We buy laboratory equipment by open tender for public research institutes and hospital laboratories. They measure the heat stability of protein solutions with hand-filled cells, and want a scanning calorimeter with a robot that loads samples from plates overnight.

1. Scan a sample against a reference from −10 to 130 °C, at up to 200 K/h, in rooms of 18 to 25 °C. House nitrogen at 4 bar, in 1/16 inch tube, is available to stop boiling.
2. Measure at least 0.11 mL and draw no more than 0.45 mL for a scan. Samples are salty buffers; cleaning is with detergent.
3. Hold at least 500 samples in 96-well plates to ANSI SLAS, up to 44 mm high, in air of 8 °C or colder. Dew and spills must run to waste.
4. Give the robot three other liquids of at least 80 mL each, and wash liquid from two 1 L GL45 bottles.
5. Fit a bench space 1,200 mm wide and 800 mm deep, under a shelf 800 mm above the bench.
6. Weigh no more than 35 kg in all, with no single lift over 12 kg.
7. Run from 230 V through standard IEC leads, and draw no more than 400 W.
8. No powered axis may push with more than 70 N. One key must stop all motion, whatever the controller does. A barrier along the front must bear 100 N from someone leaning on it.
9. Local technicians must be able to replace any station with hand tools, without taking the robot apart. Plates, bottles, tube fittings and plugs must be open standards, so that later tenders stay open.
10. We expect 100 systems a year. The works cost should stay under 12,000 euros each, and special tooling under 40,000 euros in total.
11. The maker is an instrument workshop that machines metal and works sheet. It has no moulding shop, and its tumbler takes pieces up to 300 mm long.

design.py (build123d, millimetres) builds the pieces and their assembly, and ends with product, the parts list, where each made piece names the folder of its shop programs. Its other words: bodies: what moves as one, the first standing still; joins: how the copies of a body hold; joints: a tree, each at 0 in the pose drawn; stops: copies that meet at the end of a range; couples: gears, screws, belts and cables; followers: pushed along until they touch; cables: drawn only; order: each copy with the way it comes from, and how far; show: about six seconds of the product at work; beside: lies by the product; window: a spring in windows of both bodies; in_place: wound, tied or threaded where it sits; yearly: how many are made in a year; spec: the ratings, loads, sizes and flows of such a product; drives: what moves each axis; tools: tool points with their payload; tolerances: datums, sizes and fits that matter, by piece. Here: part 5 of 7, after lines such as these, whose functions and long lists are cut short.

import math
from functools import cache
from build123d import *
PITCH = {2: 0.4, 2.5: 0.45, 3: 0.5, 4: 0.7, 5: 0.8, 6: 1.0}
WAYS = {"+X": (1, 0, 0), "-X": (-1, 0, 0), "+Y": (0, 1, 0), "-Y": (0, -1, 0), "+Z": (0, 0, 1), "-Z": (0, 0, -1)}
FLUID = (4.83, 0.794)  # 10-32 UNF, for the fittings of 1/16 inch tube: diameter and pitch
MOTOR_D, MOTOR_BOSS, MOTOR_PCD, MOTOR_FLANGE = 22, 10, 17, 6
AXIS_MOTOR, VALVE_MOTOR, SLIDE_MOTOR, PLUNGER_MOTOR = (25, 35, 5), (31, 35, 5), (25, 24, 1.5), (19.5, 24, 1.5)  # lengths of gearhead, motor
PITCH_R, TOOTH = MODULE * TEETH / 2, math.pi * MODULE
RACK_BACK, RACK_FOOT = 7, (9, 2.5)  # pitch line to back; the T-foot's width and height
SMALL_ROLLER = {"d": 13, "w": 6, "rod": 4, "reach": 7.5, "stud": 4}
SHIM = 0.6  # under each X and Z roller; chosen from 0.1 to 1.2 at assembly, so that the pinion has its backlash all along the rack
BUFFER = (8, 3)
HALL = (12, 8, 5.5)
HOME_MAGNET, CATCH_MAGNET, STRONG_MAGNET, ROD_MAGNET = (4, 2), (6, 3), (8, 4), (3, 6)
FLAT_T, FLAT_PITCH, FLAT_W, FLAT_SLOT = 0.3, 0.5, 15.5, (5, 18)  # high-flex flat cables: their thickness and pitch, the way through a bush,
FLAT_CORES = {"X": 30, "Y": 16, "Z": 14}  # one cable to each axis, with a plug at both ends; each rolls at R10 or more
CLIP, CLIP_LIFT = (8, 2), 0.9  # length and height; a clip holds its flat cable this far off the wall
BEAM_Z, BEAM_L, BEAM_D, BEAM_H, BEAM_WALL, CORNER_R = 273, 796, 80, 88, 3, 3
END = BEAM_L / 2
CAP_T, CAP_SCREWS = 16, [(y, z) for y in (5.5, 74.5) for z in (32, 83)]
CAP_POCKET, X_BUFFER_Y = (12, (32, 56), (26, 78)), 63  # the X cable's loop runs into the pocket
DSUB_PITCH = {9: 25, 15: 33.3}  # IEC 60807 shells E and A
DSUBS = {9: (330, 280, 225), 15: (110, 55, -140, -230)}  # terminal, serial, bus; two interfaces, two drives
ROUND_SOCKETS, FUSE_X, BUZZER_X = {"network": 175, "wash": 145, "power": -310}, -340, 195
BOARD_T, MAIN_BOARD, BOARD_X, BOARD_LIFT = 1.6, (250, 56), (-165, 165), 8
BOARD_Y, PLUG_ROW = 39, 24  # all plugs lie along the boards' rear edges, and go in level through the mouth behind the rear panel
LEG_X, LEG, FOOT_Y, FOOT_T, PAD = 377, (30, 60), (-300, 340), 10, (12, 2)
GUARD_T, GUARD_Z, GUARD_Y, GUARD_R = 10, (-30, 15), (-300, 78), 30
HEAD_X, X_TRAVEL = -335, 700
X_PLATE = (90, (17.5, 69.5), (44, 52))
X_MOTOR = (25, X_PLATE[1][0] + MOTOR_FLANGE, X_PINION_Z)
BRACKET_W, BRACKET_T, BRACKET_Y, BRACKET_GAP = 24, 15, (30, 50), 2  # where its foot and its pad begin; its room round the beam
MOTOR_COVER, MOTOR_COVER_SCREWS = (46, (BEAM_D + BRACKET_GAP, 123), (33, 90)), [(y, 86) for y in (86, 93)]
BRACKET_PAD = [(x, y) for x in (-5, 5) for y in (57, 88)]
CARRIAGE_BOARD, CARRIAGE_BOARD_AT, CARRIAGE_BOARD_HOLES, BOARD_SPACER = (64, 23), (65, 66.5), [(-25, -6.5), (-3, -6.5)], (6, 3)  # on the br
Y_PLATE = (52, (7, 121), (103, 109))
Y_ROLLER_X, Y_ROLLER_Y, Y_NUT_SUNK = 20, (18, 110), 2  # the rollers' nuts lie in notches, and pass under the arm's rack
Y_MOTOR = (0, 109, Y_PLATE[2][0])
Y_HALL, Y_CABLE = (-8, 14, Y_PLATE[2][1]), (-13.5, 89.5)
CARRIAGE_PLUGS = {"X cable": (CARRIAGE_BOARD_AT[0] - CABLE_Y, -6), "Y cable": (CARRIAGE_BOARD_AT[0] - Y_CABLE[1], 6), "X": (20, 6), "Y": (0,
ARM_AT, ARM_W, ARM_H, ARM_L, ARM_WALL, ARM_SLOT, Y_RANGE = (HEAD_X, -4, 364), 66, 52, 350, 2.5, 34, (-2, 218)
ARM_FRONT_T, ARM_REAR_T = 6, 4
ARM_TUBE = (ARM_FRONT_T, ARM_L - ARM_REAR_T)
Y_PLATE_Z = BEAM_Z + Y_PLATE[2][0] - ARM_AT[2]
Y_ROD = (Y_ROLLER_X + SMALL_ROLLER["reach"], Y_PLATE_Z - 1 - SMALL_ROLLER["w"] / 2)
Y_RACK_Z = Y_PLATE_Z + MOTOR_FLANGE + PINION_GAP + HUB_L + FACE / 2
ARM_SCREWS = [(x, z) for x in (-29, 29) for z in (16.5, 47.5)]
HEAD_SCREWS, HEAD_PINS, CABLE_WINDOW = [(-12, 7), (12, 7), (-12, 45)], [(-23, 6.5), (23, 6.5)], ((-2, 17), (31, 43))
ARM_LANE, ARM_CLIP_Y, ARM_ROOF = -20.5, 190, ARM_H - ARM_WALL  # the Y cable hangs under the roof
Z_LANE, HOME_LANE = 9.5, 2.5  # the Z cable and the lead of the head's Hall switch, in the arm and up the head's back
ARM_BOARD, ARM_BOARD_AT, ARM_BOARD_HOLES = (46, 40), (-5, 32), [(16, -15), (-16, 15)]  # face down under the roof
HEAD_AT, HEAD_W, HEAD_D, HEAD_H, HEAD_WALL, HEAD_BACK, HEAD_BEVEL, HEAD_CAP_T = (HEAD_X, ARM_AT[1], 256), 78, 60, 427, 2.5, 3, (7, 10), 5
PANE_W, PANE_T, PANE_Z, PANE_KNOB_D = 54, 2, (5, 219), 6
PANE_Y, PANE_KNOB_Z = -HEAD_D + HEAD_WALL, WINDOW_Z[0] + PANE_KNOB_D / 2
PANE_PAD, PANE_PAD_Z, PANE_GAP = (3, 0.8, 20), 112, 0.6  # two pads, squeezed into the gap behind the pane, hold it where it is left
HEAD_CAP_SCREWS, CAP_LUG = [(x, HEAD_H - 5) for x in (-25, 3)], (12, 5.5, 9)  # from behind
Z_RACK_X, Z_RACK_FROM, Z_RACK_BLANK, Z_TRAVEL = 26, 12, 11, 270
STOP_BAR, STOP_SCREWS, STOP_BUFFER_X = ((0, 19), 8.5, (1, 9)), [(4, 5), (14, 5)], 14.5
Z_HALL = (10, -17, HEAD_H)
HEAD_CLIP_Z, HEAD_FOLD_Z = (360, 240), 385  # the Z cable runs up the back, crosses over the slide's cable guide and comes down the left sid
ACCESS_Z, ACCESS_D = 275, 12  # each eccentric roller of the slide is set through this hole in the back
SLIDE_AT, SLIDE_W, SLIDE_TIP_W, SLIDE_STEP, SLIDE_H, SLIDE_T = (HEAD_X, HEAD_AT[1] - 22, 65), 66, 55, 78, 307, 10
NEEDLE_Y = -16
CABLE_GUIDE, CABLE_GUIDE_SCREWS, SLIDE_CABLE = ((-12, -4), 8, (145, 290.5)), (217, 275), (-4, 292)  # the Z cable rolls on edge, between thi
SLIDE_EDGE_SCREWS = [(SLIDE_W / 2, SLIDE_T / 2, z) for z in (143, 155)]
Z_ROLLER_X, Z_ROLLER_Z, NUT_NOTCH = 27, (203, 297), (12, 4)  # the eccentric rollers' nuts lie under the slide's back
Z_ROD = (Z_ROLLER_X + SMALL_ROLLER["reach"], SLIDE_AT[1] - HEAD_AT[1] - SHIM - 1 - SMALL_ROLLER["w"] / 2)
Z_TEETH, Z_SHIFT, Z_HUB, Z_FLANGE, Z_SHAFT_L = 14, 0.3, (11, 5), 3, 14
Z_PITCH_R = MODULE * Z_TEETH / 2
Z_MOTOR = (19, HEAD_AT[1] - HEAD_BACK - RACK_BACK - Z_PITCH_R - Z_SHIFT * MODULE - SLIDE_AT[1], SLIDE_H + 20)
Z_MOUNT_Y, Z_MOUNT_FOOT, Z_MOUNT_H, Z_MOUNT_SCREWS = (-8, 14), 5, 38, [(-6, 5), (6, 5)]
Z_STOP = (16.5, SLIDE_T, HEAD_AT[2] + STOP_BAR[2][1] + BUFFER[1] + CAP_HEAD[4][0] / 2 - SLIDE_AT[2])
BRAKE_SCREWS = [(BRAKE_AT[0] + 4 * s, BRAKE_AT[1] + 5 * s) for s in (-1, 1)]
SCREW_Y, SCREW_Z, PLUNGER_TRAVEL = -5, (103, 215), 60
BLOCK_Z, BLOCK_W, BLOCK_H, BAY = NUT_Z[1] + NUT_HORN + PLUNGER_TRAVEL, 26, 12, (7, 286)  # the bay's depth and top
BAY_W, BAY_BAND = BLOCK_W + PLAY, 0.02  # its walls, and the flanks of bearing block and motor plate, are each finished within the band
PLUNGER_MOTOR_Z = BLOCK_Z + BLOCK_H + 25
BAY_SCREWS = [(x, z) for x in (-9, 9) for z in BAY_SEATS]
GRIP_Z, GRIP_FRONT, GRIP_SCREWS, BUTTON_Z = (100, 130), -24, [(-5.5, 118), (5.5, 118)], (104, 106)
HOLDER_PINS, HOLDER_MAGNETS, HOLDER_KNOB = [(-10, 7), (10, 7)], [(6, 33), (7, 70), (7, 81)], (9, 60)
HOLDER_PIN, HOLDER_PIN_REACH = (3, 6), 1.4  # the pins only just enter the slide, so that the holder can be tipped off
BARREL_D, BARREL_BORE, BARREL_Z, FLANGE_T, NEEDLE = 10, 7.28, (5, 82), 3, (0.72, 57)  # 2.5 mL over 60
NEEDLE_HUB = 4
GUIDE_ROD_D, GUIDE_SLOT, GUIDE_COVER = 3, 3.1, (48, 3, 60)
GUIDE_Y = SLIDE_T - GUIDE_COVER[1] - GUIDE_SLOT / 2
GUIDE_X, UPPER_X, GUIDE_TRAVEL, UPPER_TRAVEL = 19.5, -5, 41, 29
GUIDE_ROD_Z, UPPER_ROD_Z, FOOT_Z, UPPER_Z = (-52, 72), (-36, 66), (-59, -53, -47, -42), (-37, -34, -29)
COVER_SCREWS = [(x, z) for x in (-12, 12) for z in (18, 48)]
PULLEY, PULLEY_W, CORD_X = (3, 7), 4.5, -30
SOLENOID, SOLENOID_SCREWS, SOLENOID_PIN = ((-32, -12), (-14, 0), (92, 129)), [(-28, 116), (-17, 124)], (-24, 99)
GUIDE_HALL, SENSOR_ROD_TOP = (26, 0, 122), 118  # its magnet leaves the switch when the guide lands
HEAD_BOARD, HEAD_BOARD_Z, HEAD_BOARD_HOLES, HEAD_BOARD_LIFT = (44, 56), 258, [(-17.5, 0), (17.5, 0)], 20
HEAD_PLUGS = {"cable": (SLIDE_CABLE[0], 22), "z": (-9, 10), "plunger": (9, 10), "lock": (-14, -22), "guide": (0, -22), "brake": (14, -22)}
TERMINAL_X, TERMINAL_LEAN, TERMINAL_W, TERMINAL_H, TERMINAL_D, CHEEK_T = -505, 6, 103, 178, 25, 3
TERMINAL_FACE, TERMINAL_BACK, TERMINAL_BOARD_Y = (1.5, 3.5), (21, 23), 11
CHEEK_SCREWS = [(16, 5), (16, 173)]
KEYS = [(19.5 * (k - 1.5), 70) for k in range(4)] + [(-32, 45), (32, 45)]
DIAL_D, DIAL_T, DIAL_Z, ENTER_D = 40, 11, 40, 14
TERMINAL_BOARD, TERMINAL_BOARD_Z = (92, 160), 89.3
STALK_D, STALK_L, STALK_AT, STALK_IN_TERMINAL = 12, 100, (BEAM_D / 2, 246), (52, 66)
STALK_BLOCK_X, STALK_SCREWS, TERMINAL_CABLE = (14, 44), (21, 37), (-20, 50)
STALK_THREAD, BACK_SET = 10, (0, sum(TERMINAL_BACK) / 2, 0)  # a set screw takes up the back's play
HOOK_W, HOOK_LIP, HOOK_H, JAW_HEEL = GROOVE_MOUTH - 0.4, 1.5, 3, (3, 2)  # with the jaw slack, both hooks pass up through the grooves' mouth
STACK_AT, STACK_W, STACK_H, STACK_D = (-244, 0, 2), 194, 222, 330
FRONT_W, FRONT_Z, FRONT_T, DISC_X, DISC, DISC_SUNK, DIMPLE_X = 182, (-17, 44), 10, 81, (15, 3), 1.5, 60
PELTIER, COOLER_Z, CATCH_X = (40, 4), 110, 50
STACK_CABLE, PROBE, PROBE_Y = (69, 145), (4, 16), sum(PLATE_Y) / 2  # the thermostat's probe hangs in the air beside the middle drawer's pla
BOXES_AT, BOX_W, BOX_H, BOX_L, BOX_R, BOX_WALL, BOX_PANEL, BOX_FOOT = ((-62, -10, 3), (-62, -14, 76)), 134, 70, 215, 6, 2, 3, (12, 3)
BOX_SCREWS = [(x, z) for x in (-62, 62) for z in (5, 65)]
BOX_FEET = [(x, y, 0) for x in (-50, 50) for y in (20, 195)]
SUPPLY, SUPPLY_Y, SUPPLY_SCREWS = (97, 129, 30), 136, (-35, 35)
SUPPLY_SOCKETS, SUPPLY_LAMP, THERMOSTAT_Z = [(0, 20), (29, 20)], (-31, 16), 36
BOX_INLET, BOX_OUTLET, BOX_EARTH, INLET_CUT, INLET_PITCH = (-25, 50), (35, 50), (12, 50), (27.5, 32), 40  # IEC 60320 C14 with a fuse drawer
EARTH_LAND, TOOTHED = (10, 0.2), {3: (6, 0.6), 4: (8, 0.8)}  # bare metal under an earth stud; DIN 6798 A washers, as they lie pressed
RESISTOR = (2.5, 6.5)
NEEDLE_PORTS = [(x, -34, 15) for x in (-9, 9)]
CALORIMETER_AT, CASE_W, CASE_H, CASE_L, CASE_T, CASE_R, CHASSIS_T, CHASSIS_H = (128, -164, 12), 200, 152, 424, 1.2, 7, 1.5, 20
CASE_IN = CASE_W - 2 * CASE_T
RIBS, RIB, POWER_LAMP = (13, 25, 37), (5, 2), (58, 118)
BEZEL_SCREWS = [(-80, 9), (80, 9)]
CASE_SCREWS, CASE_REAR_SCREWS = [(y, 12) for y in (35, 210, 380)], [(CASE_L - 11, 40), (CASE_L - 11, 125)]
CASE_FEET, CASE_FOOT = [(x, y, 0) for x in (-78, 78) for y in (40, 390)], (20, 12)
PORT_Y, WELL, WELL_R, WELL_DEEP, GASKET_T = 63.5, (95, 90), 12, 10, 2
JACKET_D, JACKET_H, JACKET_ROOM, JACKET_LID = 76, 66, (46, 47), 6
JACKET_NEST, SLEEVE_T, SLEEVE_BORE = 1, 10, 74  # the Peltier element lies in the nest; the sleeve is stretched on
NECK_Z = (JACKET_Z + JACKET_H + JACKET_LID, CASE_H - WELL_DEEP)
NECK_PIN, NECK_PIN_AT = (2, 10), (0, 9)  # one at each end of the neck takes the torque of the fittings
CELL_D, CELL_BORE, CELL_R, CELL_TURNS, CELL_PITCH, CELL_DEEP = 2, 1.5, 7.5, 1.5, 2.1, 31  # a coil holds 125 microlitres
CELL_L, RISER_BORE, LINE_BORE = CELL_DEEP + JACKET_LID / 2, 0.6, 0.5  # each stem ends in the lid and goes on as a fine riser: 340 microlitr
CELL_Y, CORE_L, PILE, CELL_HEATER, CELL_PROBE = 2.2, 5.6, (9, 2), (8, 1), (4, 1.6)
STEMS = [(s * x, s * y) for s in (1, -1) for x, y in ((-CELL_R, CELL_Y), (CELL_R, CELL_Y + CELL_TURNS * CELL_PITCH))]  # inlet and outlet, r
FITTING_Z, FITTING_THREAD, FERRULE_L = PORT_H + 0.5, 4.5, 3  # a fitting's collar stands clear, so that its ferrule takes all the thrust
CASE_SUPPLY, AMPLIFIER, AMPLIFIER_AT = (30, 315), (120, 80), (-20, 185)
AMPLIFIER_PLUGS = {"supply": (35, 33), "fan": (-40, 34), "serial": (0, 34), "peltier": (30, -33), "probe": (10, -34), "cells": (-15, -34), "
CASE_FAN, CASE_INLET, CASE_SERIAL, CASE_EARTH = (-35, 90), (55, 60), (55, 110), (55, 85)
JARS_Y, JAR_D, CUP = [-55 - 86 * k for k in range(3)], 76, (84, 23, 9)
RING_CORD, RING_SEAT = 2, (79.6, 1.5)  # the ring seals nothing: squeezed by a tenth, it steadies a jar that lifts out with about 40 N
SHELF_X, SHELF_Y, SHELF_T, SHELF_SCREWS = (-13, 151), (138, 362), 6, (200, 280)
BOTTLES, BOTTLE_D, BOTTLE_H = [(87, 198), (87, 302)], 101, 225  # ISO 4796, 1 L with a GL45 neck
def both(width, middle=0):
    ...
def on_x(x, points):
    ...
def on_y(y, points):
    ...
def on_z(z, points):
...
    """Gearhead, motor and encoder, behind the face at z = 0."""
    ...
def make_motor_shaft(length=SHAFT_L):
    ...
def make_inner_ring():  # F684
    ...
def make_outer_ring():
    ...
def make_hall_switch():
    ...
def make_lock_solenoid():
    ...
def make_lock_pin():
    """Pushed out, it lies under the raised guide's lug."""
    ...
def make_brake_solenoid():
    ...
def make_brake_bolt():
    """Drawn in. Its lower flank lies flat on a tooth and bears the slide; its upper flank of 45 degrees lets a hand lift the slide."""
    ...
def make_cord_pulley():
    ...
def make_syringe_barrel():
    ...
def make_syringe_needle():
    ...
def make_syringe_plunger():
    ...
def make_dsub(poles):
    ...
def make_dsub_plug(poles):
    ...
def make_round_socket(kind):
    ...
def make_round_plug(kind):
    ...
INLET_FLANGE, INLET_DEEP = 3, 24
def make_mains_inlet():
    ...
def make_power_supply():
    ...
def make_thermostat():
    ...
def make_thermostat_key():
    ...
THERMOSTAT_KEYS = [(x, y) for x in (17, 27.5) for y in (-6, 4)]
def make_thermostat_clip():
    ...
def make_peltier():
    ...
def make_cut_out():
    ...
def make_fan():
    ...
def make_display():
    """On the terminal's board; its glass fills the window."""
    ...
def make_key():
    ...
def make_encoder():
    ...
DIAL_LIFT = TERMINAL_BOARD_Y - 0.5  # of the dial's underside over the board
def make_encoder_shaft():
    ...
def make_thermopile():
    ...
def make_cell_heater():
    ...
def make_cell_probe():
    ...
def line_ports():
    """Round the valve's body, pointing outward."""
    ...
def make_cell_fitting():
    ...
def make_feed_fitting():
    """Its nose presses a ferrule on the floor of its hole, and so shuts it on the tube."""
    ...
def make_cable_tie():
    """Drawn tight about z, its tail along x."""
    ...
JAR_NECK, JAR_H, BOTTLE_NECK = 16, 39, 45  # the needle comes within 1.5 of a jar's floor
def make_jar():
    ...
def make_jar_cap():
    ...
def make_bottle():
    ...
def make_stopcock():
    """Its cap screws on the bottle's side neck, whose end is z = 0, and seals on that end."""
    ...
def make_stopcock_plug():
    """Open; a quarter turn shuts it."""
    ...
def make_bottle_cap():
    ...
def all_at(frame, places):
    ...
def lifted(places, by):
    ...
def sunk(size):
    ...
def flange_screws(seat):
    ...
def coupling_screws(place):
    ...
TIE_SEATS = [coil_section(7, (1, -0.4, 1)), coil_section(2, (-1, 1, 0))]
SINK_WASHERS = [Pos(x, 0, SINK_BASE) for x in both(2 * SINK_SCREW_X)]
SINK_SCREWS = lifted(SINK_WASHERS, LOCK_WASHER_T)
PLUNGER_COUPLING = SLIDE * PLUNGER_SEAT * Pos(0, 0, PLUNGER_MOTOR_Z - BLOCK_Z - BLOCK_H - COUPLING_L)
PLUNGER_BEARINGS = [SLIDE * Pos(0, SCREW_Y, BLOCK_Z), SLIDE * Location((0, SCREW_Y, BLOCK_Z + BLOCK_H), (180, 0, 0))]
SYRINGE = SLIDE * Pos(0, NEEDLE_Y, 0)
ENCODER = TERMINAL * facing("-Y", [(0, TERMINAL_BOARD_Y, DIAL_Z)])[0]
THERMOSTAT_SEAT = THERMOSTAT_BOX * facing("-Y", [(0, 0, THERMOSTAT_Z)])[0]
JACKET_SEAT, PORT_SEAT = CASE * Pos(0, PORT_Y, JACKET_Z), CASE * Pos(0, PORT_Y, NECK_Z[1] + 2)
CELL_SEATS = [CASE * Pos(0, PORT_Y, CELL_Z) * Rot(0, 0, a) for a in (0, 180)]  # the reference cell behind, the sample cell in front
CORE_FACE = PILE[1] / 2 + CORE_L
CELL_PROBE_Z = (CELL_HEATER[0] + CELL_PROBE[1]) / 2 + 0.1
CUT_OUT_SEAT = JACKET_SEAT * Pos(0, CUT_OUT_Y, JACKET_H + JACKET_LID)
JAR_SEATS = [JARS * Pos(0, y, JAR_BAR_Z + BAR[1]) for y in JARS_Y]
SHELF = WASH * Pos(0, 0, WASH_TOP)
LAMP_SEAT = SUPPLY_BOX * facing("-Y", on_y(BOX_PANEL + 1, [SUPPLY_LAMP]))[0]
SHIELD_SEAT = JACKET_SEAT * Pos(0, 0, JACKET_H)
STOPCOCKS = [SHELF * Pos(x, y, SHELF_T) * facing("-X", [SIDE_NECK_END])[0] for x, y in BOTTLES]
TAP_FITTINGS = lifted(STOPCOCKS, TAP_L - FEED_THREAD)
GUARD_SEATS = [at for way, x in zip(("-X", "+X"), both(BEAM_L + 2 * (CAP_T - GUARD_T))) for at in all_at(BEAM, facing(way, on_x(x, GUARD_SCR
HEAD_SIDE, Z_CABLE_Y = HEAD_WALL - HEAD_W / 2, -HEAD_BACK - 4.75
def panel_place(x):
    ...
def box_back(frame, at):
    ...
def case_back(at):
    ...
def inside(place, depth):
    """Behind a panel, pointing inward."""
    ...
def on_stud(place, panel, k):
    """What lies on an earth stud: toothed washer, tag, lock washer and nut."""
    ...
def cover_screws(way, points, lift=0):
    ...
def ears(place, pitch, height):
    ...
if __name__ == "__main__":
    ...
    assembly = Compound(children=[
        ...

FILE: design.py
        *[at * make_cap_screw(3, 20) for at in all_at(BEAM, lifted(facing("-X", on_x(-(END + CAP_T), CAP_SCREWS + [X_RACK_SCREW])), sunk(3)))],  # Beam cap screw
        BEAM * Pos(END, 0, 0) * make_right_cap(),  # Right cap-1
        BEAM * facing("+X", [(END, X_BUFFER_Y, sum(X_PLATE[2]) / 2)])[0] * make_rubber_foot(*BUFFER),  # Buffer-2
        *[at * make_cap_screw(3, 20) for at in all_at(BEAM, lifted(facing("+X", on_x((END + CAP_T), CAP_SCREWS)), sunk(3)))],  # Beam cap screw
        # Y carriage and arm
        CARRIAGE * make_y_carriage(),  # Y carriage-1
        CARRIAGE * Pos(*Y_CABLE, Y_PLATE[2][1]) * make_flat_bush(),  # Flat cable bush-1
        *[at * make_small_roller(8, True) for at in all_at(CARRIAGE, facing("-Z", Y_ROLLERS))],  # Short eccentric roller
        *[CARRIAGE * Pos(x, y, Y_PLATE[2][1] - Y_NUT_SUNK) * make_nut(4) for x, y, _ in Y_ROLLERS],  # Small roller nut
        CARRIAGE * Y_SEAT * make_gear_motor(AXIS_MOTOR),  # Y motor-1
        CARRIAGE * Y_SEAT * make_motor_shaft(),  # Y motor shaft-1
        *[at * make_cap_screw(2.5, 8) for at in flange_screws(CARRIAGE * Y_SEAT)],  # Motor screw
        CARRIAGE * Y_SEAT * PINION_OUT * make_pinion(),  # Pinion-2
        CARRIAGE * Y_SEAT * PINION_OUT * PINION_SCREW * make_set_screw(3, 5),  # Pinion screw-2
        CARRIAGE * Pos(Y_HALL) * make_hall_switch(),  # Hall switch-2
        CARRIAGE * Pos(Y_HALL) * Pos(0, 0, HALL[2]) * make_cap_screw(2.5, 8),  # Hall screw-2
        *[at * make_countersunk_screw(4, 12) for at in all_at(CARRIAGE, facing("+Z", on_z(Y_PLATE[2][1], BRACKET_PAD)))],  # Pad screw
        CARRIAGE * make_motor_cover(),  # Motor cover-1
        *[at * make_countersunk_screw(3, 16) for at in all_at(CARRIAGE, facing("+X", on_x(MOTOR_COVER[0] / 2, MOTOR_COVER_SCREWS)))],  # Motor cover screw
        ARM * make_arm(),  # Arm-1
        *[at * make_round(SMALL_ROLLER["rod"], ARM_TUBE[1] - ARM_TUBE[0]) for at in all_at(ARM, facing("+Y", [(x, ARM_TUBE[0], Y_ROD[1]) for x in both(2 * Y_ROD[0])]))],  # Y rod
        ARM * Plane((PITCH_R + RACK_BACK, Y_RACK_FROM, Y_RACK_Z), (0, 1, 0), (-1, 0, 0)).location * make_y_rack(),  # Y rack-1
        ARM * Plane((ARM_LANE, ARM_CLIP_Y, ARM_ROOF), WAYS["-Y"], WAYS["-Z"]).location * make_ribbon_clip(FLAT_CORES["Y"]),  # Narrow clip-1
        ARM * ARM_BOARD_SEAT * make_arm_board(),  # Arm board-1
        *[at * make_standoff(BOARD_LIFT) for at in board_holes(ARM * ARM_BOARD_SEAT, ARM_BOARD_HOLES, -BOARD_LIFT)],  # Standoff
        *[at * make_button_screw(3, 5) for at in board_holes(ARM * ARM_BOARD_SEAT, ARM_BOARD_HOLES, BOARD_T)],  # Board screw
        *[inside(at, BOARD_LIFT + ARM_WALL) * make_countersunk_screw(3, 6) for at in board_holes(ARM * ARM_BOARD_SEAT, ARM_BOARD_HOLES)],  # Roof screw
        ARM * Pos(0, ARM_TUBE[1], 0) * make_arm_cap(),  # Arm cap-1
        ARM * facing("+Y", [(8, ARM_TUBE[1], Y_PLATE_Z + MOTOR_FLANGE / 2)])[0] * make_rubber_foot(*BUFFER),  # Buffer-3
        *[at * make_cap_screw(2.5, 8) for at in all_at(ARM, lifted(facing("+Y", on_y(ARM_L, ARM_SCREWS + [Y_RACK_SCREW])), sunk(2.5)))],  # Arm screw
        ARM * make_arm_front(),  # Arm front-1
        ARM * facing("-Y", [(8, ARM_FRONT_T, Y_PLATE_Z + MOTOR_FLANGE / 2)])[0] * make_rubber_foot(*BUFFER),  # Buffer-4
        ARM * facing("-Y", [Y_MAGNET])[0] * make_round(*HOME_MAGNET),  # Small magnet-2
        *[at * make_round(3, 8) for at in all_at(ARM, facing("-Y", on_y(ARM_FRONT_T - 0.5, HEAD_PINS)))],  # Head pin
        *[at * make_cap_screw(2.5, 10) for at in all_at(ARM, lifted(facing("-Y", on_y(0, ARM_SCREWS)), sunk(2.5)))],  # Arm front screw
        # Head
        HEAD * make_head(),  # Head-1
        *[HEAD * Pos(x, Z_ROD[1], 0) * make_round(SMALL_ROLLER["rod"], HEAD_H) for x in both(2 * Z_ROD[0])],  # Z rod
        HEAD * Plane((Z_RACK_X, -HEAD_BACK, Z_RACK_FROM), (0, 0, 1), (0, -1, 0)).location * make_z_rack(),  # Z rack-1
        HEAD * facing("+Y", on_y(0, [Z_RACK_SCREW]))[0] * make_countersunk_screw(3, 10),  # Rack screw-1
        HEAD * Location((Z_LANE, -HEAD_BACK, HEAD_CLIP_Z[0]), (90, 0, 90)) * make_ribbon_clip(FLAT_CORES["Y"]),  # Narrow clip-2
        HEAD * Location((HEAD_SIDE, Z_CABLE_Y, HEAD_CLIP_Z[1]), (0, 90, 0)) * make_ribbon_clip(FLAT_CORES["Y"]),  # Narrow clip-3
        HEAD * facing("+Y", [(-Z_ROLLER_X, 0, ACCESS_Z)])[0] * make_cable_bush(ACCESS_D, HEAD_BACK, True),  # Access plug-1
        HEAD * Pos(0, -HEAD_BACK, 0) * make_stop_bar(),  # Stop bar-1
        HEAD * facing("-Z", [(STOP_BUFFER_X, -HEAD_BACK - STOP_BAR[1] / 2, STOP_BAR[2][1])])[0] * make_rubber_foot(*BUFFER),  # Buffer-5
        *[at * make_countersunk_screw(3, 8) for at in all_at(HEAD, facing("+Y", on_y(0, STOP_SCREWS)))],  # Stop bar screw
        *[at * make_countersunk_screw(4, 8) for at in all_at(HEAD, facing("-Y", on_arm(-HEAD_BACK, HEAD_SCREWS)))],  # Head screw
        # Slide with the plunger drive and the needle guides
        SLIDE * make_slide(),  # Slide-1
        SLIDE * Location(on_y(0, [SLIDE_CABLE])[0], (90, 0, 90)) * make_flat_bush(),  # Flat cable bush-2
        *[at * make_sleeve(8, SHIM, 4.1) for at in all_at(SLIDE, facing("-Y", z_rollers(1) + z_rollers(-1)))],  # Small shim
        *[at * make_small_roller(6.5) for at in all_at(SLIDE, lifted(facing("-Y", z_rollers(1)), SHIM))],  # Small roller
        *[at * make_small_roller(10.5, True) for at in all_at(SLIDE, lifted(facing("-Y", z_rollers(-1)), SHIM))],  # Small eccentric roller
        *[at * make_nut(4) for at in all_at(SLIDE, facing("+Y", [(x, SLIDE_T - NUT_NOTCH[1], z) for x, _, z in z_rollers(-1)]))],  # Small roller nut
        SLIDE * facing("+Y", [Z_STOP])[0] * make_cap_screw(4, 8),  # Slide stop-1
        SLIDE * make_z_mount(),  # Z mount-1
        *[at * make_countersunk_screw(3, 12) for at in all_at(SLIDE, facing("+Z", on_z(SLIDE_H + Z_MOUNT_FOOT, Z_MOUNT_SCREWS)))],  # Mount screw
        SLIDE * facing("+X", [Z_MAGNET])[0] * make_round(*HOME_MAGNET),  # Small magnet-3
        SLIDE * Z_SEAT * make_gear_motor(SLIDE_MOTOR),  # Z motor-1
        SLIDE * Z_SHAFT * make_motor_shaft(Z_SHAFT_L),  # Z motor shaft-1
        *[at * make_countersunk_screw(2.5, 8) for at in lifted(motor_screws(SLIDE * Z_SEAT), Z_FLANGE)],  # Z motor screw
        SLIDE * Z_PINION * make_z_pinion(),  # Z pinion-1
        SLIDE * Z_PINION * Z_PINION_SCREW * make_set_screw(3, 4),  # Z pinion screw-1
        SLIDE * make_bearing_block(),  # Bearing block-1
        PLUNGER_BEARINGS[0] * make_inner_ring(),  # Bearing inner ring-1
        PLUNGER_BEARINGS[0] * make_outer_ring(),  # Bearing outer ring-1
        PLUNGER_BEARINGS[1] * make_inner_ring(),  # Bearing inner ring-2
        PLUNGER_BEARINGS[1] * make_outer_ring(),  # Bearing outer ring-2
        SLIDE * PLUNGER_SEAT * Pos(0, 0, PLUNGER_MOTOR_Z - SCREW_Z[1]) * make_lead_screw(),  # Lead screw-1
        PLUNGER_COUPLING * make_coupling(),  # Coupling-2
        coupling_screws(PLUNGER_COUPLING)[1] * make_set_screw(3, 4),  # Coupling screw-3
        SLIDE * make_motor_plate(),  # Motor plate-1
        SLIDE * PLUNGER_SEAT * make_gear_motor(PLUNGER_MOTOR),  # Plunger motor-1
        SLIDE * PLUNGER_SEAT * make_motor_shaft(),  # Plunger motor shaft-1
        *[at * make_cap_screw(2.5, 8) for at in flange_screws(SLIDE * PLUNGER_SEAT)],  # Motor screw
        coupling_screws(PLUNGER_COUPLING)[0] * make_set_screw(3, 4),  # Coupling screw-4
        SLIDE * make_plunger_nut(),  # Plunger nut-1
        *[at * make_countersunk_screw(3, 8) for at in all_at(SLIDE, facing("+Y", on_y(SLIDE_T, BAY_SCREWS)))],  # Bay screw
        SLIDE * make_cable_guide(),  # Cable guide-1
        *[at * make_cap_screw(2.5, 10) for at in all_at(SLIDE, lifted(facing("+Y", cable_guide_screws(SLIDE_T + CABLE_GUIDE[1])), sunk(2.5)))],  # Cable guide screw
        SLIDE * make_brake_solenoid(),  # Brake solenoid-1
        SLIDE * make_brake_bolt(),  # Brake bolt-1
        *[at * make_cap_screw(2.5, 12) for at in all_at(SLIDE, lifted(facing("+Y", on_y(SLIDE_T, BRAKE_SCREWS)), sunk(2.5)))],  # Brake screw
        SLIDE * facing("-X", on_x(-SLIDE_TIP_W / 2, [PULLEY]))[0] * make_cord_pulley(),  # Cord pulley-1
        SLIDE * facing("-X", on_x(-SLIDE_TIP_W / 2 - PULLEY_W, [PULLEY]))[0] * make_button_screw(3, 8),  # Pulley screw-1
        SLIDE * make_lock_solenoid(),  # Lock solenoid-1
        SLIDE * make_lock_pin(),  # Lock pin-1
        *[at * make_cap_screw(2.5, 20) for at in all_at(SLIDE, facing("-Y", on_y(SOLENOID[1][0], SOLENOID_SCREWS)))],  # Solenoid screw
        SLIDE * facing("-Y", [GUIDE_HALL])[0] * make_hall_switch(),  # Hall switch-3
        SLIDE * facing("-Y", [GUIDE_HALL])[0] * Pos(0, 0, HALL[2]) * make_cap_screw(2.5, 8),  # Hall screw-3
        *[at * make_button_screw(3, 6) for at in all_at(SLIDE, facing("+X", SLIDE_EDGE_SCREWS))],  # Slide edge screw
        *[at * make_male_standoff(20) for at in all_at(SLIDE, facing("-Y", head_board_posts(0)))],  # Long standoff
        SLIDE * facing("-Y", [(0, -HEAD_BOARD_LIFT, HEAD_BOARD_Z)])[0] * make_head_board(),  # Head board-1
        *[at * make_button_screw(3, 5) for at in all_at(SLIDE, facing("-Y", head_board_posts(-HEAD_BOARD_LIFT - BOARD_T)))],  # Board screw
        *[at * make_round(*STRONG_MAGNET) for at in all_at(SLIDE, facing("+Y", on_y(0, HOLDER_MAGNETS)))],  # Holder magnet
        *[at * make_round(*HOLDER_PIN) for at in all_at(SLIDE, facing("-Y", on_y(HOLDER_PIN_REACH, HOLDER_PINS)))],  # Holder pin
        SLIDE * make_plunger_holder(),  # Plunger holder-1
        *[at * make_cap_screw(2, 16) for at in all_at(SLIDE, lifted(facing("-Y", on_y(GRIP_FRONT, GRIP_SCREWS)), sunk(2)))],  # Grip screw
        SLIDE * make_syringe_holder(),  # Syringe holder-1
        *[at * make_round(*STRONG_MAGNET) for at in all_at(SLIDE, facing("-Y", on_y(0, HOLDER_MAGNETS)))],  # Holder magnet
        SYRINGE * make_syringe_barrel(),  # Syringe barrel-1
        SYRINGE * make_syringe_needle(),  # Syringe needle-1
        SYRINGE * make_syringe_plunger(),  # Syringe plunger-1
        SLIDE * facing("+Y", on_y(NEEDLE_Y - BARREL_D / 2, [HOLDER_KNOB]))[0] * make_syringe_screw(),  # Syringe screw-1
        SYRINGE * facing("-Z", [(0, 0, GRIP_Z[1] + 0.5)])[0] * make_plunger_screw(),  # Plunger screw-1
        SLIDE * make_guide_cover(),  # Guide cover-1
        *[at * make_countersunk_screw(3, 8) for at in all_at(SLIDE, facing("+Y", on_y(SLIDE_T, COVER_SCREWS)))],  # Guide cover screw
        SLIDE * make_upper_guide(),  # Upper guide-1
        SLIDE * Pos(UPPER_X, GUIDE_Y, UPPER_ROD_Z[0]) * make_round(GUIDE_ROD_D, UPPER_ROD_Z[1] - UPPER_ROD_Z[0]),  # Upper rod-1
        SLIDE * Pos(UPPER_X, GUIDE_Y, GUIDE_COVER[2]) * make_rod_collar(),  # Rod collar-1
        SLIDE * make_guide_foot(),  # Guide foot-1
        SLIDE * Pos(-GUIDE_X, GUIDE_Y, GUIDE_ROD_Z[0]) * make_round(GUIDE_ROD_D, GUIDE_ROD_Z[1] - GUIDE_ROD_Z[0]),  # Guide rod-1
        SLIDE * Pos(GUIDE_X, GUIDE_Y, GUIDE_ROD_Z[0]) * make_round(GUIDE_ROD_D, SENSOR_ROD_TOP - GUIDE_ROD_Z[0]),  # Sensor rod-1
        SLIDE * Pos(GUIDE_X, GUIDE_Y, SENSOR_ROD_TOP) * make_round(*ROD_MAGNET),  # Rod magnet-1
        SLIDE * facing("-Y", [HEEL_MAGNET])[0] * make_round(*STRONG_MAGNET),  # Heel magnet-1
        SLIDE * make_cord_lug(),  # Cord lug-1
        HEAD * Pos(0, PANE_Y, 0) * make_window(),  # Window-1
        *[HEAD * Pos(x, PANE_Y + PANE_T, PANE_PAD_Z) * make_window_pad() for x in both(PANE_W - PANE_PAD[0])],  # Window pad
        HEAD * facing("+Y", [(0, PANE_Y, PANE_KNOB_Z)])[0] * make_window_knob(),  # Window knob-1
        HEAD * Pos(0, 0, HEAD_H) * make_head_cap(),  # Head cap-1
        HEAD * Pos(Z_MOTOR[0] + Z_FLANGE / 2, Z_HALL[1], HEAD_H) * make_rubber_foot(*BUFFER),  # Buffer-6
        HEAD * facing("-Z", [Z_HALL])[0] * make_hall_switch(),  # Hall switch-4
        HEAD * facing("-Z", [Z_HALL])[0] * Pos(0, 0, HALL[2]) * make_cap_screw(2.5, 8),  # Hall screw-4
        *[at * make_countersunk_screw(3, 8) for at in all_at(HEAD, facing("+Y", on_y(0, HEAD_CAP_SCREWS)))],  # Head cap screw
        # Terminal and guard
        facing("+X", [(-LEG_X - LEG[0] / 2, *STALK_AT)])[0] * make_stalk(),  # Stalk-1
        TERMINAL * make_terminal_body(),  # Terminal body-1
        TERMINAL * facing("-Y", [(0, TERMINAL_BOARD_Y + BOARD_T, TERMINAL_BOARD_Z)])[0] * make_terminal_board(),  # Terminal board-1
        TERMINAL * make_display(),  # Display-1
        *[at * make_key() for at in all_at(TERMINAL, facing("-Y", on_y(TERMINAL_BOARD_Y, KEYS)))],  # Key
        ENCODER * make_encoder(),  # Dial encoder-1
        ENCODER * make_encoder_shaft(),  # Dial shaft-1
        *[at * make_button_screw(3, 6) for at in all_at(TERMINAL, facing("+Y", terminal_posts(TERMINAL_BOARD_Y + BOARD_T)))],  # Terminal screw
        ENCODER * Pos(0, 0, DIAL_LIFT) * make_dial(),  # Dial-1
        ENCODER * Location((9.5, 0, DIAL_LIFT + 3.5), (0, 90, 0)) * make_set_screw(3, 8),  # Dial screw-1
        ENCODER * Pos(0, 0, DIAL_LIFT + DIAL_T - 3) * make_enter_button(),  # Enter button-1
        TERMINAL * make_terminal_back(),  # Terminal back-1
        TERMINAL * make_stalk_block(),  # Stalk block-1
        *[at * make_button_screw(4, 10) for at in all_at(TERMINAL, facing("-Y", stalk_screws(TERMINAL_BACK[0])))],  # Stalk block screw
        TERMINAL * facing("+Y", on_y(TERMINAL_BACK[1], [TERMINAL_CABLE]))[0] * make_cord_grip(8, 4, TERMINAL_BACK[1] - TERMINAL_BACK[0]),  # Small cord grip-1

        TERMINAL * facing("-Z", [BACK_SET])[0] * make_set_screw(2.5, 3),  # Back screw-1
        TERMINAL * Pos(BODY_X[1], 0, TERMINAL_H / 2) * make_terminal_cheek(),  # Terminal cheek-1
        TERMINAL * Pos(BODY_X[0], 0, TERMINAL_H / 2) * Rot(0, 180, 0) * make_terminal_cheek(),  # Terminal cheek-2
        *[at * make_countersunk_screw(3, 8) for at in all_at(TERMINAL, facing("-X", on_x(-TERMINAL_W / 2, CHEEK_SCREWS)))],  # Cheek screw
        *[at * make_countersunk_screw(3, 8) for at in all_at(TERMINAL, facing("+X", on_x(TERMINAL_W / 2, CHEEK_SCREWS)))],  # Cheek screw
        TERMINAL * facing("+Y", [STALK_SET])[0] * make_set_screw(6, 6),  # Stalk screw-1
        BEAM * make_guard(),  # Guard-1
        *[at * make_washer() for at in lifted(GUARD_SEATS, GUARD_T)],  # Guard washer
        *[at * make_button_screw(4, 16) for at in lifted(GUARD_SEATS, GUARD_T + 0.8)],  # Guard screw
        # Supply and thermostat
        SUPPLY_BOX * make_box_case(),  # Box case-1
        SUPPLY_BOX * Pos(0, SUPPLY_Y, BOX_WALL) * make_power_supply(),  # Robot supply-1
        *[at * make_button_screw(3, 6) for at in all_at(SUPPLY_BOX, facing("-Z", [(0, SUPPLY_Y + y, 0) for y in SUPPLY_SCREWS]))],  # Supply screw
        SUPPLY_BOX * make_supply_front(),  # Supply front-1
        *[at * make_round_socket("power") for at in all_at(SUPPLY_BOX, facing("-Y", on_y(0, SUPPLY_SOCKETS)))],  # Round socket
        *[at * make_panel_nut() for at in all_at(SUPPLY_BOX, facing("+Y", on_y(BOX_PANEL, SUPPLY_SOCKETS)))],  # Panel nut
        LAMP_SEAT * make_lamp(),  # Lamp-1
        LAMP_SEAT * Pos(1, 0, -4 - RESISTOR[1]) * make_round(*RESISTOR),  # Lamp resistor-1
        SUPPLY_BOX * make_box_back(),  # Box back-1
        box_back(SUPPLY_BOX, BOX_INLET) * make_mains_inlet(),  # Mains inlet-1
        *[at * make_countersunk_screw(3, 6) for at in ears(box_back(SUPPLY_BOX, BOX_INLET), INLET_PITCH, INLET_FLANGE)],  # Inlet screw
        box_back(SUPPLY_BOX, BOX_EARTH) * make_button_screw(4, 10),  # Earth screw-1
        on_stud(box_back(SUPPLY_BOX, BOX_EARTH), BOX_PANEL, 0) * make_toothed_washer(4),  # Earth washer-1
        on_stud(box_back(SUPPLY_BOX, BOX_EARTH), BOX_PANEL, 1) * make_earth_tag(),  # Earth tag-1
        on_stud(box_back(SUPPLY_BOX, BOX_EARTH), BOX_PANEL, 2) * make_lock_washer(),  # Lock washer-3
        on_stud(box_back(SUPPLY_BOX, BOX_EARTH), BOX_PANEL, 3) * make_nut(4),  # Earth nut-1
        box_back(SUPPLY_BOX, BOX_OUTLET) * make_round_socket("power"),  # Round socket-4
        box_back(SUPPLY_BOX, BOX_OUTLET) * Pos(0, 0, -BOX_PANEL - 2.5) * make_panel_nut(),  # Panel nut-7
        box_back(SUPPLY_BOX, BOX_OUTLET) * make_round_plug("power"),  # Round plug-1
        *[at * make_countersunk_screw(3, 10) for at in all_at(SUPPLY_BOX, facing("-Y", on_y(0, BOX_SCREWS)))],  # Box screw
        *[at * make_countersunk_screw(3, 10) for at in all_at(SUPPLY_BOX, facing("+Y", on_y(BOX_L, BOX_SCREWS)))],  # Box screw
        *[SUPPLY_BOX * Pos(at) * make_rubber_foot(*BOX_FOOT) for at in BOX_FEET],  # Box foot
        THERMOSTAT_BOX * make_box_case(),  # Box case-2
        THERMOSTAT_BOX * Pos(0, SUPPLY_Y, BOX_WALL) * make_power_supply(),  # Cooler supply-1
        *[at * make_button_screw(3, 6) for at in all_at(THERMOSTAT_BOX, facing("-Z", [(0, SUPPLY_Y + y, 0) for y in SUPPLY_SCREWS]))],  # Supply screw
        THERMOSTAT_BOX * make_thermostat_front(),  # Thermostat front-1
        THERMOSTAT_SEAT * make_thermostat(),  # Thermostat-1
        THERMOSTAT_SEAT * Pos(*THERMOSTAT_KEYS[0], 4) * make_thermostat_key(),  # Thermostat key-1
        THERMOSTAT_SEAT * Pos(*THERMOSTAT_KEYS[1], 4) * make_thermostat_key(),  # Thermostat key-2
        THERMOSTAT_SEAT * Pos(*THERMOSTAT_KEYS[2], 4) * make_thermostat_key(),  # Thermostat key-3
        THERMOSTAT_SEAT * Pos(*THERMOSTAT_KEYS[3], 4) * make_thermostat_key(),  # Thermostat key-4
        THERMOSTAT_SEAT * make_thermostat_clip(),  # Thermostat clip-1
        THERMOSTAT_BOX * make_box_back(),  # Box back-2
        box_back(THERMOSTAT_BOX, BOX_INLET) * make_mains_inlet(),  # Mains inlet-2
        *[at * make_countersunk_screw(3, 6) for at in ears(box_back(THERMOSTAT_BOX, BOX_INLET), INLET_PITCH, INLET_FLANGE)],  # Inlet screw
        box_back(THERMOSTAT_BOX, BOX_EARTH) * make_button_screw(4, 10),  # Earth screw-2
        on_stud(box_back(THERMOSTAT_BOX, BOX_EARTH), BOX_PANEL, 0) * make_toothed_washer(4),  # Earth washer-2
        on_stud(box_back(THERMOSTAT_BOX, BOX_EARTH), BOX_PANEL, 1) * make_earth_tag(),  # Earth tag-2
        on_stud(box_back(THERMOSTAT_BOX, BOX_EARTH), BOX_PANEL, 2) * make_lock_washer(),  # Lock washer-4
        on_stud(box_back(THERMOSTAT_BOX, BOX_EARTH), BOX_PANEL, 3) * make_nut(4),  # Earth nut-2
        box_back(THERMOSTAT_BOX, BOX_OUTLET) * make_round_socket("stack"),  # Stack socket-1
        box_back(THERMOSTAT_BOX, BOX_OUTLET) * Pos(0, 0, -BOX_PANEL - 2.5) * make_panel_nut(),  # Panel nut-8
        box_back(THERMOSTAT_BOX, BOX_OUTLET) * make_round_plug("stack"),  # Stack plug-1
        *[at * make_countersunk_screw(3, 10) for at in all_at(THERMOSTAT_BOX, facing("-Y", on_y(0, BOX_SCREWS)))],  # Box screw
        *[at * make_countersunk_screw(3, 10) for at in all_at(THERMOSTAT_BOX, facing("+Y", on_y(BOX_L, BOX_SCREWS)))],  # Box screw
        *[THERMOSTAT_BOX * Pos(at) * make_rubber_foot(*BOX_FOOT) for at in BOX_FEET],  # Box foot
        # Calorimeter
        CASE * make_chassis(),  # Chassis-1
        *[at * make_clinch_nut() for at in all_at(CASE, facing("+X", on_x(CHASSIS_T - CASE_IN / 2, CASE_SCREWS)))],  # Clinch nut
        *[at * make_clinch_nut() for at in all_at(CASE, facing("-X", on_x(CASE_IN / 2 - CHASSIS_T, CASE_SCREWS)))],  # Clinch nut
        *[CASE * Pos(at) * make_rubber_foot(*CASE_FOOT) for at in CASE_FEET],  # Case foot
        JACKET_SEAT * make_jacket(),  # Jacket-1
        JACKET_SEAT * Pos(0, 0, JACKET_NEST - PELTIER[1]) * make_peltier(),  # Peltier element-2
        CASE * CASE_SINK * make_heat_sink(),  # Heat sink-1
        *[at * make_lock_washer() for at in all_at(CASE * CASE_SINK, SINK_WASHERS)],  # Lock washer
        *[at * make_cap_screw(4, 20) for at in all_at(CASE * CASE_SINK, SINK_SCREWS)],  # Jacket screw
        *[SHIELD_SEAT * Pos(x, y, -HEATER_DEEP) * make_round(*HEATER) for x, y in JACKET_HEATERS],  # Jacket heater
        CELL_SEATS[0] * make_thermopile(),  # Thermopile-1
        *[at * facing("+Y", [(0, PILE[1] / 2, 0)])[0] * make_cell_core() for at in CELL_SEATS],  # Cell core
        *[at * Pos(0, CELL_Y, 0) * make_cell() for at in CELL_SEATS],  # Cell
        *[SHIELD_SEAT * Pos(x, y, CELL_L - CELL_DEEP) * make_cell_riser() for x, y in STEMS],  # Cell riser
        *[at * Pos(0, CORE_FACE, 0) * make_cell_heater() for at in CELL_SEATS],  # Cell heater
        *[at * Pos(0, CORE_FACE, CELL_PROBE_Z) * make_cell_probe() for at in CELL_SEATS],  # Cell probe
        JACKET_SEAT * Pos(0, 0, JACKET_H) * make_jacket_lid(),  # Jacket lid-1
        CASE * Pos(0, PORT_Y, NECK_Z[0]) * make_cell_neck(),  # Cell neck-1
        *[CASE * Pos(0, PORT_Y, z - NECK_PIN[1] / 2) * Pos(*NECK_PIN_AT) * make_round(*NECK_PIN) for z in NECK_Z],  # Neck pin
        JACKET_SEAT * facing("-Z", [(0, 0, JACKET_H)])[0] * make_cap_screw(3, 14),  # Neck screw-1
        *[JACKET_SEAT * Pos(x, y, JACKET_H + JACKET_LID) * make_cable_bush(LID_BUSH_D, JACKET_LID) for x, y in LID_BUSHES],  # Lid bush
        CUT_OUT_SEAT * make_cut_out(),  # Thermal cut-out-1
        *[at * make_button_screw(3, 6) for at in ears(CUT_OUT_SEAT, CUT_OUT_PITCH, 0.8)],  # Cut-out screw
        *[JACKET_SEAT * Pos(x, y, JACKET_H + JACKET_LID) * make_cap_screw(3, 12) for x, y in LID_SCREWS],  # Lid screw
        SHIELD_SEAT * make_inner_shield(),  # Inner shield-1
        *[SHIELD_SEAT * Pos(x, y, JACKET_LID) * make_cap_screw(3, 12) for x, y in SHIELD_SCREWS],  # Shield screw
        SHIELD_SEAT * Pos(*SHIELD_PROBE, -PROBE[1]) * make_round(*PROBE),  # Probe-2
        JACKET_SEAT * make_jacket_sleeve(),  # Jacket sleeve-1
        *[at * make_button_screw(3, 8) for at in all_at(CASE, facing("-Z", [(x, PORT_Y + y, 0) for x, y in SINK_FEET]))],  # Chassis screw
        CASE * Pos(*CASE_SUPPLY, CHASSIS_T) * make_power_supply(),  # Calorimeter supply-1
        *[at * make_button_screw(3, 6) for at in all_at(CASE, facing("-Z", case_supply_screws()))],  # Supply screw
        CASE * Pos(*AMPLIFIER_AT, CHASSIS_T + BOARD_LIFT) * make_amplifier_board(),  # Amplifier board-1
        *[CASE * Pos(at) * make_standoff(BOARD_LIFT) for at in amplifier_posts(CHASSIS_T)],  # Standoff
        *[CASE * Pos(at) * make_button_screw(3, 5) for at in amplifier_posts(CHASSIS_T + BOARD_LIFT + BOARD_T)],  # Board screw
        *[at * make_button_screw(3, 5) for at in all_at(CASE, facing("-Z", amplifier_posts(0)))],  # Board screw
        CASE * make_case_front(),  # Case front-1
        CASE * facing("-Y", on_y(LAMP_Y + 4, [POWER_LAMP]))[0] * make_lamp(),  # Lamp-2
        *[at * make_tapping_screw() for at in all_at(CASE, facing("-Z", on_z(0, BEZEL_SCREWS)))],  # Front screw
        CASE * make_case_cover(),  # Case cover-1
        *[at * make_toothed_washer(3) for way in ("-X", "+X") for at in cover_screws(way, CASE_SCREWS)],  # Toothed washer
        *[at * make_button_screw(3, 6) for way in ("-X", "+X") for at in cover_screws(way, CASE_SCREWS, TOOTHED[3][1])],  # Cover screw
        CASE * make_case_back(),  # Case back-1
        *[at * make_clinch_nut() for at in all_at(CASE, facing("+X", on_x(CHASSIS_T - CASE_IN / 2, CASE_REAR_SCREWS)))],  # Clinch nut
        *[at * make_clinch_nut() for at in all_at(CASE, facing("-X", on_x(CASE_IN / 2 - CHASSIS_T, CASE_REAR_SCREWS)))],  # Clinch nut
        CASE * CASE_FAN_SEAT * Pos(0, 0, -CHASSIS_T) * make_fan(),  # Fan-2
        *[CASE * CASE_FAN_SEAT * Pos(x, y, 0) * make_button_screw(4, 8) for x, y in FAN_HOLES],  # Fan screw
        case_back(CASE_INLET) * make_mains_inlet(),  # Mains inlet-3
        *[at * make_countersunk_screw(3, 8) for at in ears(case_back(CASE_INLET), INLET_PITCH, INLET_FLANGE)],  # Long inlet screw
        *[at * make_nut(3) for at in ears(inside(case_back(CASE_INLET), CHASSIS_T), INLET_PITCH, 0)],  # Small nut
        case_back(CASE_EARTH) * make_button_screw(4, 10),  # Earth screw-3
        on_stud(case_back(CASE_EARTH), CHASSIS_T, 0) * make_toothed_washer(4),  # Earth washer-3
        on_stud(case_back(CASE_EARTH), CHASSIS_T, 1) * make_earth_tag(),  # Earth tag-3
        on_stud(case_back(CASE_EARTH), CHASSIS_T, 2) * make_lock_washer(),  # Lock washer-7
        on_stud(case_back(CASE_EARTH), CHASSIS_T, 3) * make_nut(4),  # Earth nut-3
        case_back(CASE_SERIAL) * make_dsub(9),  # Socket 9-4
        *[at * make_male_standoff(5, 5) for at in ears(case_back(CASE_SERIAL), DSUB_PITCH[9], 0.8)],  # Jack screw
        *[at * make_nut(3) for at in ears(inside(case_back(CASE_SERIAL), CHASSIS_T), DSUB_PITCH[9], 0)],  # Small nut
        *[at * make_toothed_washer(3) for way in ("-X", "+X") for at in cover_screws(way, CASE_REAR_SCREWS)],  # Toothed washer
        *[at * make_button_screw(3, 6) for way in ("-X", "+X") for at in cover_screws(way, CASE_REAR_SCREWS, TOOTHED[3][1])],  # Cover screw
        CASE * Pos(0, PORT_Y, CASE_H) * make_tray_gasket(),  # Tray gasket-1
        CASE * Pos(0, PORT_Y, 0) * make_port_tray(),  # Port tray-1
        PORT_SEAT * make_port(),  # Port-1
        PORT_SEAT * Pos(0, 0, PORT_FLOOR) * make_button_screw(3, 20),  # Port screw-1
        *[PORT_SEAT * Pos(x, y, FITTING_Z) * make_cell_fitting() for x, y in STEMS],  # Cell fitting
        # Glassware and plugs
        JAR_SEATS[0] * Pos(0, 0, CUP[2]) * make_jar(),  # Jar-1
        JAR_SEATS[0] * Pos(0, 0, RING_Z + RING_CORD / 2) * make_o_ring(),  # Jar ring-1
        JAR_SEATS[0] * Pos(0, 0, CUP[2] + JAR_H) * make_jar_cap(),  # Jar cap-1
        JAR_SEATS[1] * Pos(0, 0, CUP[2]) * make_jar(),  # Jar-2
        JAR_SEATS[1] * Pos(0, 0, RING_Z + RING_CORD / 2) * make_o_ring(),  # Jar ring-2
        JAR_SEATS[1] * Pos(0, 0, CUP[2] + JAR_H) * make_jar_cap(),  # Jar cap-2
        JAR_SEATS[2] * Pos(0, 0, CUP[2]) * make_jar(),  # Jar-3
        JAR_SEATS[2] * Pos(0, 0, RING_Z + RING_CORD / 2) * make_o_ring(),  # Jar ring-3
        JAR_SEATS[2] * Pos(0, 0, CUP[2] + JAR_H) * make_jar_cap(),  # Jar cap-3
        *[SHELF * Pos(x, y, SHELF_T) * make_bottle() for x, y in BOTTLES],  # Bottle
        *[SHELF * Pos(x, y, SHELF_T + BOTTLE_H) * make_bottle_cap() for x, y in BOTTLES],  # Bottle cap
        *[at * make_stopcock() for at in STOPCOCKS],  # Stopcock
        *[at * make_stopcock_plug() for at in STOPCOCKS],  # Stopcock plug
        *[at * make_feed_fitting() for at in TAP_FITTINGS],  # Feed fitting
        panel_place(DSUBS[9][0]) * make_dsub_plug(9),  # Plug 9-1
        panel_place(DSUBS[15][2]) * make_dsub_plug(15),  # Plug 15-1
        panel_place(ROUND_SOCKETS["wash"]) * make_round_plug("wash"),  # Wash plug-1
        panel_place(ROUND_SOCKETS["power"]) * make_round_plug("power"),  # Round plug-2
        *[at * make_cable_tie() for at in TIE_SEATS],  # Cable tie
    ])


# ---- The product

def male(d, top, tip, pitch=None):
    return {"male": True, "d": d, "pitch": pitch or PITCH[d], "from": [0, 0, top], "to": [0, 0, tip]}


def female(d, mouth, end, pitch=None):
    return {"male": False, "d": d, "pitch": pitch or PITCH[d], "from": list(mouth), "to": list(end)}


def made(name, material, finish, **words):
    return name, {"folder": name.lower().replace(" ", "_"), "material": material, "finish": finish, **words}


def standard(name, code):
    """Screws are of class 8.8 and zinc-plated. Set screws, motor screws, roller studs and the stalk go in with threadlocker."""
    return name, {"bought": code, **({"finish": "zinc steel"} if code.startswith("ISO") else {})}


def stainless(name, code):
    """A2, where liquid or dew gets at it."""
    return name, {"bought": code, "finish": "stainless steel"}


def unit(name, sold_as, material, finish, grams, threads=(), **words):
    return name, {"bought": sold_as, "material": material, "finish": finish, "grams": grams, "threads": list(threads), **words}


def copies(name, first, last=None):
    return [f"{name}-{k}" for k in range(first, (last or first) + 1)]


def put(names, way=None, travel=0):
    return {"put": names, "from": list(way), "travel": travel} if way else {"put": names}


def lead_in(names, *moves):
    return {"put": names, "path": [list(move) for move in moves]}


def group(name, *steps):
    return {"group": name, "steps": list(steps)}


def hooked(module, *clamps):
    """A module goes up into the beam's grooves; then each jaw is hooked in and screwed tight."""
    jaws = [[lead_in([f"Clamp jaw-{k}"], (0, -HOOK_SHIFT, 0), (0, 0, -HOOK_H - 0.1), (0, -25, 0)), put([f"Jaw screw-{k}"], FRONT, 26)] for k in clamps]
    return [lead_in([f"@{module}"], (0, HOOK_SHIFT, 0), (0, 0, -20)), *[step for pair in jaws for step in pair]]


def bay_fit(width, z, centre):
    """Two faces of the plunger drive's bay, or of a piece in it, placed from the bay's floor and a centre."""
    return {"general": "ISO 2768-mK", "datums": [[0, BAY[0], z], centre], "features": [{"at": [x, BAY[0] / 2, z], "place": BAY_BAND} for x in both(width)]}


def spot(frame, *at):
    return [round(v, 2) for v in (frame * Pos(*at)).position]


def run(body, frame, *points):
    return [(body, spot(frame, *at)) for at in points]


def through(d, finish, stations):
    return {"d": d, "finish": finish, "through": [[body, [round(v, 2) for v in at], [round(v, 4) for v in way.normalized()]] for body, at, way in stations]}


def hung(d, finish, *runs):
    """A free cable or tube: a smooth line through the points of the runs."""
    points = [(body, Vector(at)) for r in runs for body, at in r]
    ways = [b[1] - a[1] for a, b in zip(points, points[1:])]
    pulls = [way / way.length ** 2 for way in (ways[0], *ways, ways[-1])]
    return through(d, finish, [(body, at, pulls[k] + pulls[k + 1]) for k, (body, at) in enumerate(points)])


def laid(d, finish, *runs, loop=18):
    """A tied-down cable: straight from point to point, with bends of 3.5 diameters; a narrow loop that turns back is a half circle."""
    points = [(body, Vector(at)) for r in runs for body, at in r]
    legs = [b[1] - a[1] for a, b in zip(points, points[1:])]
    ways = [leg.normalized() for leg in legs]
    loops = {k + j: legs[k].length / 2 for k in range(1, len(legs) - 1) if legs[k].length < loop and ways[k - 1].dot(ways[k + 1]) < -0.99 for j in (0, 1)}
    stations = [(*points[0], ways[0])]
    for k, ((body, at), before, after) in enumerate(zip(points[1:], ways, ways[1:]), 1):
        reach = loops.get(k, 3.5 * d * math.tan(math.radians(before.get_angle(after)) / 2))
        for station in ((body, at - before * reach, before), (body, at + after * reach, after)):
            if (station[1] - stations[-1][1]).dot(station[2]) > 0.5:
                stations.append(station)
    return through(d, finish, stations + [(*points[-1], ways[-1])])


def flat(axis, side, *runs):
    """The two edges of an axis's flat cable. It leaves its first plug with its width along side, and turns aside by folds."""
    points = [(body, Vector(at)) for r in runs for body, at in r]
    ways = [(b[1] - a[1]).normalized() for a, b in zip(points, points[1:])]
    side, half, edges = Vector(side), ((FLAT_CORES[axis] + 1) * FLAT_PITCH - FLAT_T) / 2, ([], [])
    for (body, at), before, after in zip(points, [ways[0], *ways], [*ways, ways[-1]]):
        fold = round(side.dot(after))
        for edge, s in zip(edges, (-1, 1)):
            edge.append((body, at + (side + before * fold) * s * half))
        side = before * fold if fold else side
    return [laid(FLAT_T, RIBBON, edge, loop=25) for edge in edges]


def twin(cable):
    """The two cores, out and back, that lie side by side in a lead."""
    d, cores, before = cable["d"], ([], []), Vector(cable["through"][0][2])
    side = Plane((0, 0, 0), z_dir=before).x_dir
    for body, at, way in cable["through"]:
        at, way = Vector(at), Vector(way)
        if before.cross(way).length > 0.01:
            side = side.rotate(Axis((0, 0, 0), before.cross(way)), before.get_angle(way))
        for core, s in zip(cores, (-1, 1)):
            core.append((body, at + side * s * d / 4, way))
        before = way
    return [through(d / 2, cable["finish"], core) for core in cores]


def slide(name, on, moves, at, axis, travel, **words):
    return {"name": name, "type": "slide", "on": on, "moves": moves, "at": at, "axis": list(axis), "range": list(travel), **words}


def hinge(name, on, at, axis, **words):
    return {"name": name, "type": "hinge", "on": on, "moves": name, "at": at, "axis": list(axis), **words}


UP, DOWN, LEFT, RIGHT, FRONT, REAR = (WAYS[way] for way in ("+Z", "-Z", "-X", "+X", "-Y", "+Y"))
TERMINAL_WAY = (0, -math.cos(math.radians(TERMINAL_LEAN)), math.sin(math.radians(TERMINAL_LEAN)))
MOTOR_THREADS = [female(2.5, p.position, (p * Pos(0, 0, -6)).position) for p in motor_screws(Location())]
SUPPLY_THREADS = [female(3, (0, y, 0), (0, y, 6)) for y in SUPPLY_SCREWS]
VALVE_THREADS = [female(4, (x, y, z - 2), (x, y, z - 8)) for x, y, z in NEEDLE_PORTS] + [female(FLUID[0], p.position, (p * Pos(0, 0, -6)).position, FLUID[1]) for p in line_ports()]
PER_MM, Z_PER_MM = math.degrees(1 / PITCH_R), math.degrees(1 / Z_PITCH_R)  # of a pinion
X_RANGE = (-X_TRAVEL / 2 - HEAD_X, X_TRAVEL / 2 - HEAD_X)
NEEDLE_AT = spot(SYRINGE, 0, 0, BARREL_Z[0] - NEEDLE_HUB - NEEDLE[1])
BENCH = Location()
AT_DISC, ON_DISC, OVER_DRAWER, ON_PLATE, WELL_DIP, ON_PORT, PORT_DIP = {"x": STACK_AT[0] - DISC_X - HEEL_MAGNET[0] - HEAD_X, "z": 144}, -0.9, 225, 180, 27, 208, 13  # taught positions

GREY, RIBBON, LEAD, EARTH, TUBE = "grey plastic", "light grey plastic", "black plastic", "#7fae2a plastic", "#e4e6ea plastic"
BOARD_TOP, HEAD_BOARD_FACE, AMPLIFIER_TOP = BEAM_WALL + BOARD_LIFT + BOARD_T, -HEAD_BOARD_LIFT - BOARD_T, CHASSIS_T + BOARD_LIFT + BOARD_T
PLUG_END, PLUG_Y, PLUG_Z, TURN_Y = 34, BOARD_Y + PLUG_ROW, BOARD_TOP + 1.2, 70.5  # of a plug from its panel; where a lead leaves a main board's plug, and where it turns
X_ENCODER_Y, Y_ENCODER_Z = X_MOTOR[1] + sum(AXIS_MOTOR) - 2.5, Y_MOTOR[2] - sum(AXIS_MOTOR) + 2.5
HEAD_LANE, TAG_END = -HEAD_BACK - CLIP_LIFT, TOOTHED[4][1] - EARTH_LAND[1] + EARTH_TAG[2]
CARRIAGE_BOARD_FACE, ARM_BOARD_FACE = -BRACKET_W / 2 - BOARD_SPACER[1] - BOARD_T, ARM_ROOF - BOARD_LIFT - BOARD_T


def from_board(k, x, high):
    """Rearward from a plug on the motor (0) or the processor board (1), and up."""
    return run("frame", BEAM, *on_x(BOARD_X[k] + x, [(PLUG_Y, PLUG_Z), (TURN_Y, PLUG_Z), (TURN_Y, high)]))


def socket_lead(k, x, socket, depth):
    """From a board's plug to its socket, in a loop that lets the rear panel be drawn back."""
    return laid(1, RIBBON, from_board(k, x, 25), run("frame", BEAM, (BOARD_X[k] + x, 25, 25), (socket, 25, 21), (socket, BEAM_D - depth, 21)))


def from_head_board(name):
    x, z = HEAD_PLUGS[name]
    return run("slide", SLIDE, *[(x, y, HEAD_BOARD_Z + z) for y in (HEAD_BOARD_FACE, -27.5)])

def from_amplifier(name, high):
    x, y = AMPLIFIER_PLUGS[name]
    return run("frame", CASE, *[(AMPLIFIER_AT[0] + x, AMPLIFIER_AT[1] + y, z) for z in (AMPLIFIER_TOP, high)])


def from_carriage_board(name, *heights):
    return run("carriage", CARRIAGE * CARRIAGE_BOARD_SEAT, *[(*CARRIAGE_PLUGS[name], BOARD_T + h) for h in heights])
